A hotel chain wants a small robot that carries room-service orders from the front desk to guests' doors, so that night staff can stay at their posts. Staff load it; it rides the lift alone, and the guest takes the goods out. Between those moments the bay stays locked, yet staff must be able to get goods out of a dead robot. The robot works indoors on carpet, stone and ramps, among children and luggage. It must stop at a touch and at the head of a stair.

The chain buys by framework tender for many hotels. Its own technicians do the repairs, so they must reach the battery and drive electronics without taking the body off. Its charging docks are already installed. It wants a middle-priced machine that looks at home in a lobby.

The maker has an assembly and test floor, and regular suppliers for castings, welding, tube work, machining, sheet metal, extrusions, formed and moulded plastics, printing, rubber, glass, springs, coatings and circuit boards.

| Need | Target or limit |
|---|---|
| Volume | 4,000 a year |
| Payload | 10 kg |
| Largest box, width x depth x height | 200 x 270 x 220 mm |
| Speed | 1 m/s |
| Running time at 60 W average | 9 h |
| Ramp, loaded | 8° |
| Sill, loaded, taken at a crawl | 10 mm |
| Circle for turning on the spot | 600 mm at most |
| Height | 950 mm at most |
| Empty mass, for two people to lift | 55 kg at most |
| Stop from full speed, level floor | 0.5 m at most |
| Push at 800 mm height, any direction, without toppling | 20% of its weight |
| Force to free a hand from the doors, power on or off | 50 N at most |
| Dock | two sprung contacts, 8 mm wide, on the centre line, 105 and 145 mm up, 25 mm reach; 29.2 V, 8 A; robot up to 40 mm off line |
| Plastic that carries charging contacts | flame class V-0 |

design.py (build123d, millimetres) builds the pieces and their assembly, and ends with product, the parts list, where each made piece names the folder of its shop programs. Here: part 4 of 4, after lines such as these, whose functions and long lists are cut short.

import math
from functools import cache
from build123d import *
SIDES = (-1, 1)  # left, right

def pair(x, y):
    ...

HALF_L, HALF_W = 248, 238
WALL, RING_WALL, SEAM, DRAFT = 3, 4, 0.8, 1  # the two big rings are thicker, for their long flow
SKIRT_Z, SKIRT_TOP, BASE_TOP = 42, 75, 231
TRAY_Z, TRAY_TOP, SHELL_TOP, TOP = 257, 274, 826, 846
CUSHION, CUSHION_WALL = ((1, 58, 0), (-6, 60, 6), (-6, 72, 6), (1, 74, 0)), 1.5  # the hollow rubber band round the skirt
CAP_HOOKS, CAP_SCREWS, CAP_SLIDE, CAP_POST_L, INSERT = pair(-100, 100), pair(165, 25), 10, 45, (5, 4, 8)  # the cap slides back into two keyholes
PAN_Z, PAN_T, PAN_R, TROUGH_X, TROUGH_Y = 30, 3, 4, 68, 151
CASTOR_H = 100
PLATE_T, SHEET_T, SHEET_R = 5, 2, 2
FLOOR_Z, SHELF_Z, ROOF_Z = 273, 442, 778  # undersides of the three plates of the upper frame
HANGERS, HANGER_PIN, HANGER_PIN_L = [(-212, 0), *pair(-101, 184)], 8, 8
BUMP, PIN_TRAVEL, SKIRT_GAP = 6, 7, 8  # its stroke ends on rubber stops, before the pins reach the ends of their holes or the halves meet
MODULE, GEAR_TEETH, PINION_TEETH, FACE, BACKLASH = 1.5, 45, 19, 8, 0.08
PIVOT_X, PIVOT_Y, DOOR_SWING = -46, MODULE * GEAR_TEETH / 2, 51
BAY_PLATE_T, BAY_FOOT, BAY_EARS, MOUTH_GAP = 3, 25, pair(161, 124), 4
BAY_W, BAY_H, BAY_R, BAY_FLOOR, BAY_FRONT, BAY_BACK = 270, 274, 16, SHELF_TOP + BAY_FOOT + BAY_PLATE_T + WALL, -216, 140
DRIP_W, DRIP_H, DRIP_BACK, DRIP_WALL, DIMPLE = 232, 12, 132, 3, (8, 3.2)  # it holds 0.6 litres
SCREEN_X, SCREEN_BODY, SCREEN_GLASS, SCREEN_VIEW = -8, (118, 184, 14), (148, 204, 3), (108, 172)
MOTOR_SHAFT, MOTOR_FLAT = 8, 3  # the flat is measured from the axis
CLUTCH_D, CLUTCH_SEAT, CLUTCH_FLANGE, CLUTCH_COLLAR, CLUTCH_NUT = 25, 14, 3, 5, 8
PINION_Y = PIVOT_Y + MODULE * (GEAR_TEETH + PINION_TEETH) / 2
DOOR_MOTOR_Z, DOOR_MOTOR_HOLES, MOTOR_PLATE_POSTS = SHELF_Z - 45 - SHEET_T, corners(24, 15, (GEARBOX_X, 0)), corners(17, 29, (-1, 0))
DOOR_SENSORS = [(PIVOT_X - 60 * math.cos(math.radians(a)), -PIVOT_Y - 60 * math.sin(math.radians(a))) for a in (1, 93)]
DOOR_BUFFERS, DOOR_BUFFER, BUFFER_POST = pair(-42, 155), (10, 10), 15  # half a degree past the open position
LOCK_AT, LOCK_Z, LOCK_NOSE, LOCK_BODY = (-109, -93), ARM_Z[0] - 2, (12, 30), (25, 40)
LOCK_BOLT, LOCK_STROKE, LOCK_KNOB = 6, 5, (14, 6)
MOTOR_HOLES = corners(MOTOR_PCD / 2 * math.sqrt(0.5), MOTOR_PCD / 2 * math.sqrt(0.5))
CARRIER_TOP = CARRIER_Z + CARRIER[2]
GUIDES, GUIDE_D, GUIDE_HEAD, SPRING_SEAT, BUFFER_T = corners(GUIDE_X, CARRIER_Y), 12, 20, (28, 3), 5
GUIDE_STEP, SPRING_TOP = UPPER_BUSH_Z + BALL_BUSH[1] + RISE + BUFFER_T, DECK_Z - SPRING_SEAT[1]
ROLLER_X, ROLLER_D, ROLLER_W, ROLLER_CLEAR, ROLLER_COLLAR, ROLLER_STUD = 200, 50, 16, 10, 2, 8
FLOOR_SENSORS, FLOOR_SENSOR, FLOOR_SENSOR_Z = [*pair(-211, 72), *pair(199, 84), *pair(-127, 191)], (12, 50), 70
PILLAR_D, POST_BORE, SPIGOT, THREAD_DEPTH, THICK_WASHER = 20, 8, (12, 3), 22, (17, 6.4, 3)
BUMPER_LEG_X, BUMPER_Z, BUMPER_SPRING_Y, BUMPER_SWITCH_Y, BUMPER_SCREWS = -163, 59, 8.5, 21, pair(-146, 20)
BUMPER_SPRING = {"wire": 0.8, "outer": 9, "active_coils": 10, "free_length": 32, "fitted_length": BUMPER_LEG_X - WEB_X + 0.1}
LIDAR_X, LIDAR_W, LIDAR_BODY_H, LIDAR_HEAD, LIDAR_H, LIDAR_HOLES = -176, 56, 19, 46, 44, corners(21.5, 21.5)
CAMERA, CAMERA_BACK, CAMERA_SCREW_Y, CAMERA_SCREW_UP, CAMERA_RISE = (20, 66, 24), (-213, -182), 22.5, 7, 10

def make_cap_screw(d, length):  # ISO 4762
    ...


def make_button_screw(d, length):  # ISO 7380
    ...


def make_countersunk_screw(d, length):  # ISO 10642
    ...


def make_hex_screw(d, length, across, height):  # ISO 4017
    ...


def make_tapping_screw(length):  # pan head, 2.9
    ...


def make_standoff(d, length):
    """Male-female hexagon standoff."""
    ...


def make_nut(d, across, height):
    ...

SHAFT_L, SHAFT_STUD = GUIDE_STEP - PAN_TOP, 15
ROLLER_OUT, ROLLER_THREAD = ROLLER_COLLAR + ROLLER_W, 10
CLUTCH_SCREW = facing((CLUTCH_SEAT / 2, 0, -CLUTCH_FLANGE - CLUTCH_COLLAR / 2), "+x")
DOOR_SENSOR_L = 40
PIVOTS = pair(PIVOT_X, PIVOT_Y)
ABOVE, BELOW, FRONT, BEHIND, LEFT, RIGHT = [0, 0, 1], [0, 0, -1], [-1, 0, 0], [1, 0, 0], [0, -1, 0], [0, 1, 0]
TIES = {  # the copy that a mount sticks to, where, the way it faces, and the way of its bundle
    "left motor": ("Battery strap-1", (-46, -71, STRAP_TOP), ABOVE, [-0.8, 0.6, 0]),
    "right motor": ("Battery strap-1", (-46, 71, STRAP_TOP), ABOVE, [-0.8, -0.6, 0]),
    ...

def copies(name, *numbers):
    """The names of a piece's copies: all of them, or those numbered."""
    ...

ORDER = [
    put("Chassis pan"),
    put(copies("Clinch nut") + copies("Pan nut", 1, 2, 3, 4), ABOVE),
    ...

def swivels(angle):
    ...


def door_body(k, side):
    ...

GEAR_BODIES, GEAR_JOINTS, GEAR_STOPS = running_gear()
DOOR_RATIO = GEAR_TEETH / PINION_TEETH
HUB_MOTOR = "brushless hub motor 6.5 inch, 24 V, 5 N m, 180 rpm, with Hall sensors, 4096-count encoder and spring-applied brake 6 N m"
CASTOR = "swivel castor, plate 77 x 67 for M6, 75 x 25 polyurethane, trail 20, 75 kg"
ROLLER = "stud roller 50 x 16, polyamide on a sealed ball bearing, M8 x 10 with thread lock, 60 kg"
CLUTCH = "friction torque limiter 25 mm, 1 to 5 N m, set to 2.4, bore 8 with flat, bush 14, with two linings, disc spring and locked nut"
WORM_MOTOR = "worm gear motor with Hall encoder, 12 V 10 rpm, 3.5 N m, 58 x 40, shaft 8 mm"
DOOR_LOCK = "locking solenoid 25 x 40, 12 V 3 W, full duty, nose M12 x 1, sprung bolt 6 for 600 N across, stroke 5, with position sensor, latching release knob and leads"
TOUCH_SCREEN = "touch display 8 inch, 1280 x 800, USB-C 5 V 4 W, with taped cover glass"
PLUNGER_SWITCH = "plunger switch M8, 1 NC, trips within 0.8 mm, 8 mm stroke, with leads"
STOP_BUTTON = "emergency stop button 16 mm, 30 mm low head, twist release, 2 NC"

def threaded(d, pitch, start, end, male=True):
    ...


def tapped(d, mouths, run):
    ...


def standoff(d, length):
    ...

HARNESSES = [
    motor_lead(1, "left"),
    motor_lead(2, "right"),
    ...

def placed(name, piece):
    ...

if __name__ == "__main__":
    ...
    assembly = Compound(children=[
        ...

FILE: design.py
        *placed("Bay standoff", make_nut(3, 5.5, BAY_FOOT)),  # Bay standoff
        *placed("Ear standoff", make_standoff(4, BAY_FOOT)),  # Ear standoff
        *placed("Buffer standoff", make_standoff(4, BUFFER_POST)),  # Buffer standoff
        *placed("Light standoff", make_standoff(3, 20)),  # Light standoff
        *placed("Shell standoff", make_standoff(4, 40)),  # Shell standoff
        *placed("Cap standoff", make_standoff(4, CAP_POST_L)),  # Cap standoff
        *placed("Castor screw", make_button_screw(6, 12)),  # Castor screw
        *placed("Crown screw", make_button_screw(6, 12)),  # Crown screw
        *placed("Post screw", make_button_screw(6, 16)),  # Post screw
        *placed("Skirt screw", make_button_screw(6, 16)),  # Skirt screw
        *placed("Hub screw", make_cap_screw(6, 40)),  # Hub screw
        *placed("Tie screw", make_button_screw(5, 12)),  # Tie screw
        *placed("Lid screw", make_countersunk_screw(4, 10)),  # Lid screw
        *placed("Deck screw", make_countersunk_screw(6, 20)),  # Deck screw
        *placed("Frame bolt", make_cap_screw(6, 70)),  # Frame bolt
        *placed("Upright screw", make_button_screw(5, 16)),  # Upright screw
        *placed("Strap screw", make_button_screw(4, 8)),  # Strap screw
        *placed("Bracket screw", make_button_screw(4, 12)),  # Bracket screw
        *placed("Angle screw", make_button_screw(4, 8)),  # Angle screw
        *placed("Panel screw", make_button_screw(4, 8)),  # Panel screw
        *placed("Strip screw", make_button_screw(4, 10)),  # Strip screw
        *placed("Shell screw", make_button_screw(4, 8)),  # Shell screw
        *placed("Computer screw", make_button_screw(4, 8)),  # Computer screw
        *placed("Motor plate screw", make_button_screw(4, 8)),  # Motor plate screw
        *placed("Cover screw", make_hex_screw(4, 12, 7, 2.8)),  # Cover screw
        *placed("Block screw", make_cap_screw(4, 25)),  # Block screw
        *placed("Board screw", make_button_screw(3, 6)),  # Board screw
        *placed("Driver screw", make_button_screw(3, 6)),  # Driver screw
        *placed("Sensor screw", make_button_screw(3, 6)),  # Sensor screw
        *placed("Camera screw", make_button_screw(3, 6)),  # Camera screw
        *placed("Speaker screw", make_button_screw(3, 6)),  # Speaker screw
        *placed("Door motor screw", make_button_screw(4, 8)),  # Door motor screw
        *placed("Arm screw", make_button_screw(4, 8)),  # Arm screw
        *placed("Stile screw", make_button_screw(5, 12)),  # Stile screw
        *placed("Bay screw", make_button_screw(4, 8)),  # Bay screw
        *placed("Sill screw", make_button_screw(3, 8)),  # Sill screw
        *placed("Liner screw", make_cap_screw(3, 12)),  # Liner screw
        *placed("Cap screw", make_button_screw(4, 12)),  # Cap screw
        *placed("Tray screw", make_tapping_screw(13)),  # Tray screw
        *placed("Leaf screw", make_tapping_screw(9.5)),  # Leaf screw
    ])

    product = {
        "name": "Hotel delivery robot",
        "yearly": 4000,
        "pieces": {
            "Chassis pan": {"folder": "chassis_pan", "material": "galvanised steel DX51D", "finish": "zinc steel", "threads": tapped(FLOOR_SENSOR[0], [(x, y, CASTOR_H) for x, y in FLOOR_SENSORS], (0, 0, PAN_T))},
            "Body shell": {"folder": "body_shell", "material": "ABS", "finish": "#f2f0ea plastic"},
            "Top cap": {"folder": "top_cap", "material": "PC-ABS", "finish": "#101012 plastic"},
            "Light bar": {"folder": "light_bar", "material": "PC", "finish": "#25e68c plastic"},
            "Brow window": {"folder": "brow_window", "material": "PC", "finish": "clear"},
            "Base window": {"folder": "base_window", "material": "PC", "finish": "clear"},
            "Rear panel": {"folder": "rear_panel", "material": "ABS", "finish": "#f2f0ea plastic"},
            "Body tray": {"folder": "body_tray", "material": "ABS", "finish": "#f2f0ea plastic"},
            "Base cover": {"folder": "base_cover", "material": "ABS", "finish": "#f2f0ea plastic"},
            "Rear base cover": {"folder": "rear_base_cover", "material": "ABS", "finish": "#f2f0ea plastic"},
            "Post sleeve": {"folder": "post_sleeve", "material": "ABS", "finish": "#f2f0ea plastic"},
            "Charging panel": {"folder": "charging_panel", "material": "PC-ABS V0", "finish": "#f2f0ea plastic"},
            "Sonar bezel": {"folder": "sonar_bezel", "material": "ABS", "finish": "#b5404a plastic"},
            "Skirt half": {"folder": "skirt_half", "material": "ABS", "finish": "#303133 plastic"},
            "Slot trim": {"folder": "slot_trim", "material": "ABS", "finish": "#6b665e plastic"},
            "Left door leaf": {"folder": "left_door_leaf", "material": "PC-ABS", "finish": "#101012 plastic"},
            "Right door leaf": {"folder": "right_door_leaf", "material": "PC-ABS", "finish": "#101012 plastic"},
            "Door seal": {"folder": "door_seal", "material": "rubber EPDM", "finish": "black rubber"},
            "Sill trim": {"folder": "sill_trim", "material": "ABS", "finish": "#101012 plastic"},
            "Bay liner": {"folder": "bay_liner", "material": "ABS", "finish": "light grey plastic"},
            "Drip tray": {"folder": "drip_tray", "material": "PP", "finish": "dark grey plastic"},
            "Deck": {"folder": "deck", "material": "aluminium 5052-H32", "finish": "aluminium"},
            "Floor plate": {"folder": "floor_plate", "material": "aluminium 5052-H32", "finish": "aluminium"},
            "Shelf plate": {"folder": "shelf_plate", "material": "aluminium 5052-H32", "finish": "aluminium", "threads": tapped(8, [(x, y, 0) for x, y in DOOR_SENSORS], (0, 0, PLATE_T)) + tapped(LOCK_NOSE[0], [(*LOCK_AT, 0)], (0, 0, PLATE_T))},
            "Roof plate": {"folder": "roof_plate", "material": "aluminium 5052-H32", "finish": "aluminium"},
            "Bay plate": {"folder": "bay_plate", "material": "aluminium 5052-H32", "finish": "aluminium"},
            "Pillar": {"folder": "pillar", "material": "free-cutting steel 11SMnPb30", "finish": "zinc steel"},
            "Skirt hanger": {"folder": "skirt_hanger", "material": "free-cutting steel 11SMnPb30", "finish": "zinc steel"},
            "Guide post": {"folder": "guide_post", "material": "aluminium 6061-T6", "finish": "aluminium"},
            "Slot post": {"folder": "slot_post", "material": "mild steel S235", "finish": "zinc steel"},
            "Cable duct": {"folder": "cable_duct", "material": "PVC", "finish": "dark grey plastic"},
            "Lower upright": {"folder": "lower_upright", "material": "aluminium 6063-T6", "finish": "anodised aluminium"},
            "Upper upright": {"folder": "upper_upright", "material": "aluminium 6063-T6", "finish": "anodised aluminium"},
            "Wheel carrier": {"folder": "wheel_carrier", "material": "aluminium 6061-T6", "finish": "aluminium"},
            "Bush spacer": {"folder": "bush_spacer", "material": "aluminium 6063-T6", "finish": "aluminium"},
            "Axle tie": {"folder": "axle_tie", "material": "galvanised steel DX51D", "finish": "zinc steel"},
            "Suspension spring": {"folder": "suspension_spring", "material": "spring steel", "finish": "blackened steel"},
            "Bumper spring": {"folder": "bumper_spring", "material": "stainless steel 304", "finish": "stainless steel"},
            "Battery strap": {"folder": "battery_strap", "material": "galvanised steel DX51D", "finish": "zinc steel"},
            "Battery lid": {"folder": "battery_lid", "material": "galvanised steel DX51D", "finish": "zinc steel"},
            "Battery pad": {"folder": "battery_pad", "material": "foam", "finish": "black foam"},
            "Panel angle": {"folder": "panel_angle", "material": "galvanised steel DX51D", "finish": "zinc steel"},
            "Roller bracket": {"folder": "roller_bracket", "material": "galvanised steel DX51D", "finish": "zinc steel"},
            "Bumper bracket": {"folder": "bumper_bracket", "material": "galvanised steel DX51D", "finish": "zinc steel"},
            "Sensor tray": {"folder": "sensor_tray", "material": "galvanised steel DX51D", "finish": "zinc steel"},
            "Brow camera bracket": {"folder": "brow_camera_bracket", "material": "galvanised steel DX51D", "finish": "zinc steel"},
            "Door motor plate": {"folder": "door_motor_plate", "material": "galvanised steel DX51D", "finish": "zinc steel"},
            "Lower left door arm": {"folder": "lower_left_door_arm", "material": "galvanised steel DX51D", "finish": "zinc steel"},
            "Lower right door arm": {"folder": "lower_right_door_arm", "material": "galvanised steel DX51D", "finish": "zinc steel"},
            "Upper left door arm": {"folder": "upper_left_door_arm", "material": "galvanised steel DX51D", "finish": "zinc steel"},
            "Upper right door arm": {"folder": "upper_right_door_arm", "material": "galvanised steel DX51D", "finish": "zinc steel"},
            "Door stile": {"folder": "door_stile", "material": "aluminium 6061-T6", "finish": "aluminium"},
            "Bearing block": {"folder": "bearing_block", "material": "aluminium 6061-T6", "finish": "aluminium"},
            "Door shaft": {"folder": "door_shaft", "material": "free-cutting steel 11SMnPb30", "finish": "blackened steel"},
            "Door gear": {"folder": "door_gear", "material": "free-cutting steel 11SMnPb30", "finish": "blackened steel"},
            "Door pinion": {"folder": "door_pinion", "material": "free-cutting steel 11SMnPb30", "finish": "blackened steel"},
            "Charging strip": {"folder": "charging_strip", "material": "brass C360", "finish": "nickel"},
            "Power board": {"folder": "power_board", "material": "FR4", "finish": "green"},
            "Base board": {"folder": "base_board", "material": "FR4", "finish": "green"},
            "Body board": {"folder": "body_board", "material": "FR4", "finish": "green"},
            "Light board": {"folder": "light_board", "material": "FR4", "finish": "white"},
            "Hub motor stator": {"bought": HUB_MOTOR, "material": "steel", "finish": "steel", "grams": 1700, "threads": tapped(6, [(x, y, 0) for x, y in MOTOR_HOLES], (0, 0, 12))},
            "Hub motor rotor": {"bought": HUB_MOTOR, "material": "aluminium", "finish": "black paint", "grams": 720},
            "Hub motor tyre": {"bought": HUB_MOTOR, "material": "rubber", "finish": "black rubber", "grams": 330},
            "Castor plate": {"bought": CASTOR, "material": "zinc steel", "finish": "zinc steel", "grams": 153},
            "Castor fork": {"bought": CASTOR, "material": "zinc steel", "finish": "black paint", "grams": 194},
            "Castor wheel": {"bought": CASTOR, "material": "rubber", "finish": "black rubber", "grams": 87},
            "Roller stud": {"bought": ROLLER, "material": "zinc steel", "finish": "zinc steel", "grams": 17, "threads": threaded(ROLLER_STUD, 1.25, 0, -ROLLER_THREAD)},
            "Roller wheel": {"bought": ROLLER, "material": "pa6", "finish": "black plastic", "grams": 48},
            "Roller nut": {"bought": "ISO4032 M8"},
            "Bumper stop": {"bought": "self-adhesive edge trim 11 x 7 for 3 mm sheet, EPDM, cut to 15", "material": "rubber EPDM", "finish": "black rubber", "grams": 0.9},
            "Skirt cushion": {"bought": "self-adhesive hollow D fender strip 16 x 6, EPDM, cut to 800", "material": "rubber EPDM", "finish": "dark grey rubber", "grams": 42},
            "Guide shaft": {"bought": "linear shaft 12 h6 x 155, hardened to 60 HRC and ground, one end tapped M6, stud M6 x 15", "material": "hardened shaft steel", "finish": "ground steel", "grams": 136, "threads": threaded(6, 1, 0, THREAD_DEPTH, False) + threaded(6, 1, SHAFT_L, SHAFT_L + SHAFT_STUD)},
            "Guide bush": {"bought": "linear ball bush 12 x 21 x 30, standard, 410 N", "material": "bearing steel", "finish": "ground steel", "grams": 32},
            "Bump washer": {"bought": "rubber washer 11.5 x 19 x 5, NBR", "material": "rubber NBR", "finish": "black rubber", "grams": 1.1},
            "Rebound washer": {"bought": "rubber buffer ring 11.5 x 22 x 9.5, NBR", "material": "rubber NBR", "finish": "black rubber", "grams": 3.1},
            "Pivot bush": {"bought": "flanged plain bush 6 x 8 x 6, flange 12, plastic", "material": "filled pa6 with solid lubricant", "finish": "dark grey plastic", "grams": 0.28},
            "Bearing inner ring": {"bought": "BEARING 6001 2RS"},
            "Bearing outer ring": {"bought": "BEARING 6001 2RS"},
            "Door motor": {"bought": WORM_MOTOR, "material": "zinc alloy", "finish": "zinc alloy", "grams": 400, "threads": tapped(4, [(x, y, 0) for x, y in DOOR_MOTOR_HOLES], (0, 0, -7))},
            "Door motor shaft": {"bought": WORM_MOTOR, "material": "steel", "finish": "steel", "grams": 18.7},
            "Clutch hub": {"bought": CLUTCH, "material": "steel", "finish": "blackened steel", "grams": 29, "threads": threaded(CLUTCH_SEAT, 1, FACE, FACE + CLUTCH_NUT + 1) + tapped(3, [tuple(CLUTCH_SCREW.position)], (MOTOR_FLAT - CLUTCH_SEAT / 2, 0, 0))},
            "Clutch nut": {"bought": CLUTCH, "material": "steel", "finish": "blackened steel", "grams": 12, "threads": threaded(CLUTCH_SEAT, 1, 0, CLUTCH_NUT, False)},
            "Door sensor": {"bought": "inductive limit switch M8 x 40, 2 mm, NPN, 10 to 30 V, with lead", "material": "stainless steel 304", "finish": "stainless steel", "grams": 11, "threads": threaded(8, 1, 0, -DOOR_SENSOR_L)},
            "Door lock": {"bought": DOOR_LOCK, "material": "zinc steel", "finish": "zinc steel", "grams": 130, "threads": threaded(LOCK_NOSE[0], 1, 0, -LOCK_NOSE[1])},
            "Door lock bolt": {"bought": DOOR_LOCK, "material": "steel", "finish": "steel", "grams": 24},
            "Floor sensor": {"bought": "infrared drop sensor M12 x 50, background suppression at 110 mm, NPN, 10 to 30 V, with lead", "material": "nickel brass", "finish": "nickel", "grams": 20, "threads": threaded(FLOOR_SENSOR[0], 1, 0, FLOOR_SENSOR[1])},
            "Battery": {"bought": "LiFePO4 battery pack 25.6 V 30 Ah, 30 A, with protection board and thermistor", "material": "pc", "finish": "#2456a6 plastic", "grams": 5200},
            "Motor driver": {"bought": "two-channel hub servo driver 24 V, 2 x 15 A, RS485, with stop input", "material": "aluminium", "finish": "black paint", "grams": 430},
            "Computer": {"bought": "fanless computer 12 V 20 W with Wi-Fi, 4G, RS485 and USB", "material": "aluminium", "finish": "dark grey paint", "grams": 1100},
            "Aerial": {"bought": "fanless computer 12 V 20 W with Wi-Fi, 4G, RS485 and USB", "material": "tpe", "finish": "black plastic", "grams": 9},
            "Lidar": {"bought": "2D lidar scanner, 360 degrees, 25 m, class 1, USB 5 V 2 W", "material": "pc", "finish": "black plastic", "grams": 115, "threads": tapped(3, [(x, y, 0) for x, y in LIDAR_HOLES], (0, 0, 6))},
            "Depth camera": {"bought": "stereo depth camera, 0.4 to 2 m, USB 5 V 2 W", "material": "aluminium", "finish": "aluminium", "grams": 55, "threads": tapped(3, [(0, s * CAMERA_SCREW_Y, CAMERA_SCREW_UP) for s in SIDES], (-6, 0, 0))},
            "Floor camera": {"bought": "slim structured-light depth camera 60 x 17 x 11, 0.3 to 3 m, 68 x 45 degrees, USB 5 V 2 W", "material": "aluminium", "finish": "black paint", "grams": 22, "threads": tapped(3, [(0, s * CAMERA_SCREW_Y, 0) for s in SIDES], (-5, 0, 0))},
            "Sonar": {"bought": "ultrasonic sensor 18 mm, snap-in, RS485, 5 V", "material": "pbt", "finish": "#3a3034 plastic", "grams": 12},
            "Screen": {"bought": TOUCH_SCREEN, "material": "glass", "finish": "#a9c8ee paint", "grams": 330},
            "Screen border": {"bought": TOUCH_SCREEN, "material": "glass", "finish": "black paint", "grams": 80},
            "Speaker": {"bought": "loudspeaker 52 mm, 8 ohm, 5 W", "material": "zinc steel", "finish": "zinc steel", "grams": 105},
            "Bumper switch": {"bought": PLUNGER_SWITCH, "material": "pbt", "finish": "black plastic", "grams": 7, "threads": threaded(8, 1, 0, 10)},
            "Bumper switch plunger": {"bought": PLUNGER_SWITCH, "material": "pbt", "finish": "red plastic", "grams": 0.5},
            "Stop button": {"bought": STOP_BUTTON, "material": "pa6", "finish": "yellow plastic", "grams": 10, "threads": threaded(16, 1, 0, -12)},
            "Stop button head": {"bought": STOP_BUTTON, "material": "pa6", "finish": "red plastic", "grams": 6},
            "Push button": {"bought": "push button 16 mm, 1 NO, 3 A, for power and brake release", "material": "stainless steel 304", "finish": "stainless steel", "grams": 16, "threads": threaded(16, 1, 0, -12)},
            "Charging socket": {"bought": "panel socket 16 mm for a cable charger, 2 sunk contacts, 7 A at 60 V, plastic of flame class V-0", "material": "pa66", "finish": "black plastic", "grams": 10, "threads": threaded(16, 1, 0, -12)},
            "Button nut": {"bought": "panel nut M16 x 1, brass", "material": "nickel brass", "finish": "nickel", "grams": 2.4, "threads": threaded(16, 1, 0, 3, False)},
            "Main switch": {"bought": "rocker switch 31 x 25, 1-pole, 30 A at 30 V", "material": "pa66", "finish": "black plastic", "grams": 12.5},
            "Grommet": {"bought": "rubber grommet 13 x 8 x 3", "material": "rubber", "finish": "black rubber", "grams": 1},
            "Riser grommet": {"bought": "rubber grommet 28 x 23 x 5", "material": "rubber", "finish": "black rubber", "grams": 2.6},
            "Tie mount": {"bought": "adhesive cable tie mount 19 x 19", "material": "pa66", "finish": "white plastic", "grams": 0.8},
            "Pivot pin": {"bought": "self-clinching pilot pin 6 x 16, stainless", "material": "stainless steel 304", "finish": "stainless steel", "grams": 3.5},
            "Keyhole screw": {"bought": "shoulder screw 5 x 6, M4, low head, with nylon patch", "material": "alloy steel 12.9", "finish": "blackened steel", "grams": 2.8, "threads": threaded(4, 0.7, 0, -8)},
            "Bumper screw": {"bought": "shoulder screw 8 x 8, M6, low head, with nylon patch", "material": "alloy steel 12.9", "finish": "blackened steel", "grams": 9, "threads": threaded(6, 1, 0, -10)},
            "Gear pin": {"bought": "slotted spring pin ISO 8752 4 x 20, heavy duty, 11.24 kN", "material": "spring steel", "finish": "oiled spring steel", "grams": 1.2, "flexible": True},
            "Pinion screw": {"bought": "ISO4026 M3x4 with thread lock"},
            "Clinch nut": {"bought": "CLINCH M6"},
            "Pan nut": {"bought": "CLINCH M4"},
            "Bracket nut": {"bought": "CLINCH M4"},
            "Angle nut": {"bought": "CLINCH M4"},
            "Spring guide": {"bought": "STANDOFF M3x16"},
            "Strap standoff": {"bought": "STANDOFF M3x12"},
            "Bumper washer": {"bought": "large or penny washer ISO7093 M8, 24 x 2, zinc steel", "material": "zinc steel", "finish": "zinc steel", "grams": 6.2},
            "Contact sleeve": {"bought": "round spacer 7 x 4.3 x 3, brass", "material": "nickel brass", "finish": "nickel", "grams": 0.6},
            "Contact washer": {"bought": "large washer ISO 7093 M4, brass", "material": "nickel brass", "finish": "nickel", "grams": 0.8},
            "Door buffer": {"bought": "rubber buffer 10 x 10, with stud M4 x 6", "material": "rubber", "finish": "black rubber", "grams": 2.2, "threads": threaded(4, 0.7, 0, -6)},
            "Duct grommet": {"bought": "rubber grommet 42 x 36 x 5", "material": "rubber", "finish": "black rubber", "grams": 4.6},
            "Cap insert": {"bought": "INSERT M4x8"},
            "Sensor nut": {"bought": "panel nut M12 x 1, brass", "material": "nickel brass", "finish": "nickel", "grams": 4.6, "threads": threaded(FLOOR_SENSOR[0], 1, 0, 4, False)},
            "Switch nut": {"bought": "ISO4035 M8x1"},
            "Skirt sleeve": {"bought": "round spacer 14 x 6.4 x 5, steel", "material": "zinc steel", "finish": "zinc steel", "grams": 4.8},
            "Skirt washer": {"bought": "large or penny washer ISO7093 M6, 18 x 1.6, zinc steel", "material": "zinc steel", "finish": "zinc steel", "grams": 2.8},
            "Frame washer": {"bought": "heavy washer DIN 7349 M6, 17 x 3, zinc steel", "material": "zinc steel", "finish": "zinc steel", "grams": 4.6},
            "Driver standoff": standoff(3, 20),
            "Board standoff": standoff(3, 10),
            "Sensor standoff": standoff(3, 15),
            "Motor standoff": standoff(4, 45),
            "Bay standoff": {"bought": "hexagon standoff M3 x 25, tapped through, 5.5 across flats, steel", "material": "zinc steel", "finish": "zinc steel", "grams": 3.8, "threads": threaded(3, 0.5, 0, BAY_FOOT, False)},
            "Ear standoff": standoff(4, BAY_FOOT),
            "Buffer standoff": standoff(4, BUFFER_POST),
            "Light standoff": standoff(3, 20),
            "Shell standoff": standoff(4, 40),
            "Cap standoff": standoff(4, CAP_POST_L),
            "Castor screw": {"bought": "ISO7380 M6x12 with thread lock"},
            "Crown screw": {"bought": "ISO7380 M6x12 with thread lock"},
            "Post screw": {"bought": "ISO7380 M6x16 with thread lock"},
            "Skirt screw": {"bought": "ISO7380 M6x16 with nylon patch"},
            "Hub screw": {"bought": "ISO4762 M6x40 with thread lock"},
            "Tie screw": {"bought": "ISO7380 M5x12 with thread lock"},
            "Lid screw": {"bought": "ISO10642 M4x10 with thread lock"},
            "Deck screw": {"bought": "ISO10642 M6x20 with thread lock"},
            "Frame bolt": {"bought": "ISO4762 M6x70 with thread lock"},
            "Upright screw": {"bought": "ISO7380 M5x16 with thread lock"},
            "Strap screw": {"bought": "ISO7380 M4x8 with thread lock"},
            "Bracket screw": {"bought": "ISO7380 M4x12 with thread lock"},
            "Angle screw": {"bought": "ISO7380 M4x8 with thread lock"},
            "Panel screw": {"bought": "ISO7380 M4x8"},
            "Strip screw": {"bought": "ISO7380 M4x10"},
            "Shell screw": {"bought": "ISO7380 M4x8"},
            "Computer screw": {"bought": "ISO7380 M4x8"},
            "Motor plate screw": {"bought": "ISO7380 M4x8 with thread lock"},
            "Cover screw": {"bought": "ISO4017 M4x12"},
            "Block screw": {"bought": "ISO4762 M4x25 with thread lock"},
            "Board screw": {"bought": "ISO7380 M3x6"},
            "Driver screw": {"bought": "ISO7380 M3x6"},
            "Sensor screw": {"bought": "ISO7380 M3x6"},
            "Camera screw": {"bought": "ISO7380 M3x6"},
            "Speaker screw": {"bought": "ISO7380 M3x6"},
            "Door motor screw": {"bought": "ISO7380 M4x8 with thread lock"},
            "Arm screw": {"bought": "ISO7380 M4x8 with thread lock"},
            "Stile screw": {"bought": "ISO7380 M5x12 with thread lock"},
            "Bay screw": {"bought": "ISO7380 M4x8 with thread lock"},
            "Sill screw": {"bought": "ISO7380 M3x8"},
            "Liner screw": {"bought": "ISO4762 M3x12 stainless"},
            "Cap screw": {"bought": "ISO7380 M4x12"},
            "Tray screw": {"bought": "TAPPING 2.9x13"},
            "Leaf screw": {"bought": "TAPPING 2.9x9.5"},
        },
        "bodies": {
            "frame": ["Chassis pan-1"],
            **GEAR_BODIES,
            "bumper": ["Skirt half-1", "Skirt cushion-1"],
            "left door": door_body(1, "left"),
            "right door": door_body(2, "right"),
            "lock bolt": ["Door lock bolt-1"],
            "door pinion": ["Door motor shaft-1", "Clutch hub-1", "Clutch nut-1", "Door pinion-1", "Pinion screw-1"],  # as one until the limiter slips
        },
        "joins": [
            *[[nut, "Chassis pan-1", "press"] for nut in copies("Clinch nut") + copies("Pan nut")],  # clinch parts are pressed until the sheet flows into their groove
            *[[name, "Bumper bracket-1", "press"] for name in copies("Bracket nut") + copies("Spring guide")],
            *[[name, "Battery strap-1", "press"] for name in copies("Strap standoff")],
            *[[nut, name, "press"] for nut, name in zip(copies("Angle nut"), copies("Panel angle"))],
            *[[bush, f"Wheel carrier-{k % 2 + 1}", "glue"] for k, bush in enumerate(copies("Guide bush"))],  # retaining compound
            *[[f"{name} washer-{k}", f"Guide shaft-{k}", "press"] for name in ("Bump", "Rebound") for k in (1, 2, 3, 4)],  # rubber, stretched on by hand
            *[[bush, "Roof plate-1", "press"] for bush in copies("Pivot bush")],
            *[[name, "Top cap-1", "press"] for name in copies("Cap insert")],
            *[[f"Pivot pin-{k}", f"Upper {side} door arm-1", "press"] for k, side in ((1, "left"), (2, "right"))],
            *[[f"Door seal-{k}", f"{side} door leaf-1", "glue"] for k, side in ((1, "Left"), (2, "Right"))],
            *[[band, half, "glue"] for band, half in zip(copies("Skirt cushion"), copies("Skirt half"))],
            *[[stop, f"Roller bracket-{k // 2 + 1}", "glue"] for k, stop in enumerate(copies("Bumper stop"))],
            *[[f"Gear pin-{k}", f"{name}-{k}", "press"] for name in ("Door shaft", "Door gear") for k in (1, 2)],
            *[[name, "Top cap-1", "glue"] for name in ("Light bar-1", "Brow window-1", "Screen border-1")],  # the screen, like tie mounts and battery pad, sticks by its own tape
            *[[name, "Base cover-1", "glue"] for name in ("Base window-1", "Sonar bezel-1")],
            *[[f"Tie mount-{k}", tie[0], "glue"] for k, tie in enumerate(TIES.values(), 1)],
            ["Battery pad-1", "Battery strap-1", "glue"],
            ["Main switch-1", "Charging panel-1", "snap"],
            ["Sonar-1", "Sonar bezel-1", "snap"],
            ["Sonar-2", "Charging panel-1", "snap"],
            ["Drip tray-1", "Bay liner-1", "rests"],
        ],
        "joints": [
            *GEAR_JOINTS,
            {"name": "bumper", "type": "slide", "on": "frame", "moves": "bumper", "at": [*HANGERS[0], SKIRT_Z + WALL], "axis": BEHIND, "range": [0, BUMP]},
            {"name": "lock bolt", "type": "slide", "on": "frame", "moves": "lock bolt", "at": [*LOCK_AT, LOCK_Z], "axis": BELOW, "range": [0, LOCK_STROKE], "holds_by": ["Door lock-1", "Door lock bolt-1"]},  # by the spring inside the lock
            {"name": "right door", "type": "hinge", "on": "frame", "moves": "right door", "at": [*PIVOTS[1], SHELF_Z], "axis": BELOW, "range": [0, DOOR_SWING], "after": {"lock bolt": LOCK_STROKE}},
            {"name": "left door", "type": "hinge", "on": "frame", "moves": "left door", "at": [*PIVOTS[0], SHELF_Z], "axis": ABOVE, "range": [0, DOOR_SWING], "after": {"lock bolt": LOCK_STROKE}},
            {"name": "door pinion", "type": "hinge", "on": "frame", "moves": "door pinion", "at": [PIVOT_X, PINION_Y, DOOR_MOTOR_Z], "axis": ABOVE},
        ],
        "stops": [*GEAR_STOPS, *[{"joint": "bumper", "at": end, "between": ["Skirt half-1", stop]} for end, stop in ((0, "Bumper screw-1"), (BUMP, "Bumper stop-1"))]],
        "couples": [
            {"follows": "left door", "drive": "right door", "ratio": 1, "between": ["Door gear-1", "Door gear-2"]},
            {"follows": "door pinion", "drive": "right door", "ratio": DOOR_RATIO, "between": ["Door pinion-1", "Door gear-2"]},
        ],
        "followers": [{"joint": f"{side} plunger", "between": [f"Bumper switch plunger-{k}", "Skirt half-1"], "toward": -1} for k, side in ((1, "left"), (2, "right"))],
        "springs": [
            *[{"copy": f"Suspension spring-{k}", "from": ["axle", [x, y, CARRIER_TOP]], "to": ["frame", [x, y, SPRING_TOP]]} for k, (x, y) in enumerate(GUIDES, 1)],
            *[{"copy": f"Bumper spring-{k}", "from": ["frame", [x, y, BUMPER_Z]], "to": ["bumper", [x - BUMPER_SPRING["fitted_length"], y, BUMPER_Z]]} for k, (x, y) in enumerate(pair(BUMPER_LEG_X, BUMPER_SPRING_Y), 1)],
        ],
        "drives": [
            *[{"joint": f"{side} wheel", "by": [f"Hub motor stator-{k}", f"Hub motor rotor-{k}"], "rated": 5, "peak": 12, "speed": 1080, "brake": True} for k, side in ((1, "left"), (2, "right"))],
            {"joint": "right door", "by": ["Door motor-1", "Door motor shaft-1"], "rated": 4, "peak": 4, "speed": 25},  # the motor turns the pinion; these are its figures at the door, behind 45 : 19 and at its bridge's limit of 0.8 A
            {"joint": "lock bolt", "by": ["Door lock-1", "Door lock bolt-1"], "rated": 1, "peak": 1, "speed": 50},  # its pull beyond its own spring
        ],
        "tools": [{"on": "Drip tray-1", "at": [0, 0, BAY_FLOOR + DRIP_WALL], "payload_kg": 10}],
        "carries": [{"on": ["Drip tray-1"], "newtons": 100}],
        "rolls": {"along": FRONT, "wheels": [["left wheel", "Hub motor tyre-1"], ["right wheel", "Hub motor tyre-2"], *[[f"castor wheel {k}", f"Castor wheel-{k}"] for k in (1, 2, 3, 4)]]},
        "harnesses": HARNESSES,
        "order": ORDER,
        "show": [
            {"light": True, "seconds": 0.3},
            {"move": {"roll": 900}, "seconds": 1.8},
            {"move": {"lock bolt": LOCK_STROKE}, "seconds": 0.2},
            {"move": {"right door": DOOR_SWING}, "seconds": 2.2},
            {"move": {"right door": 0}, "seconds": 2.2},
            {"move": {"lock bolt": 0}, "seconds": 0.2},
            {"move": {"roll": 750, **swivels(180)}, "seconds": 0.6},
            {"move": {"roll": 0}, "seconds": 1.2},
        ],
        "spec": {"size": [2 * (HALF_L - CUSHION[1][0]), 2 * (HALF_W - CUSHION[1][0]), TOP + SCREEN_GLASS[2]], "grams": 45000, "volts": 25.6, "watts": 60, "run_hours": 9},
    }
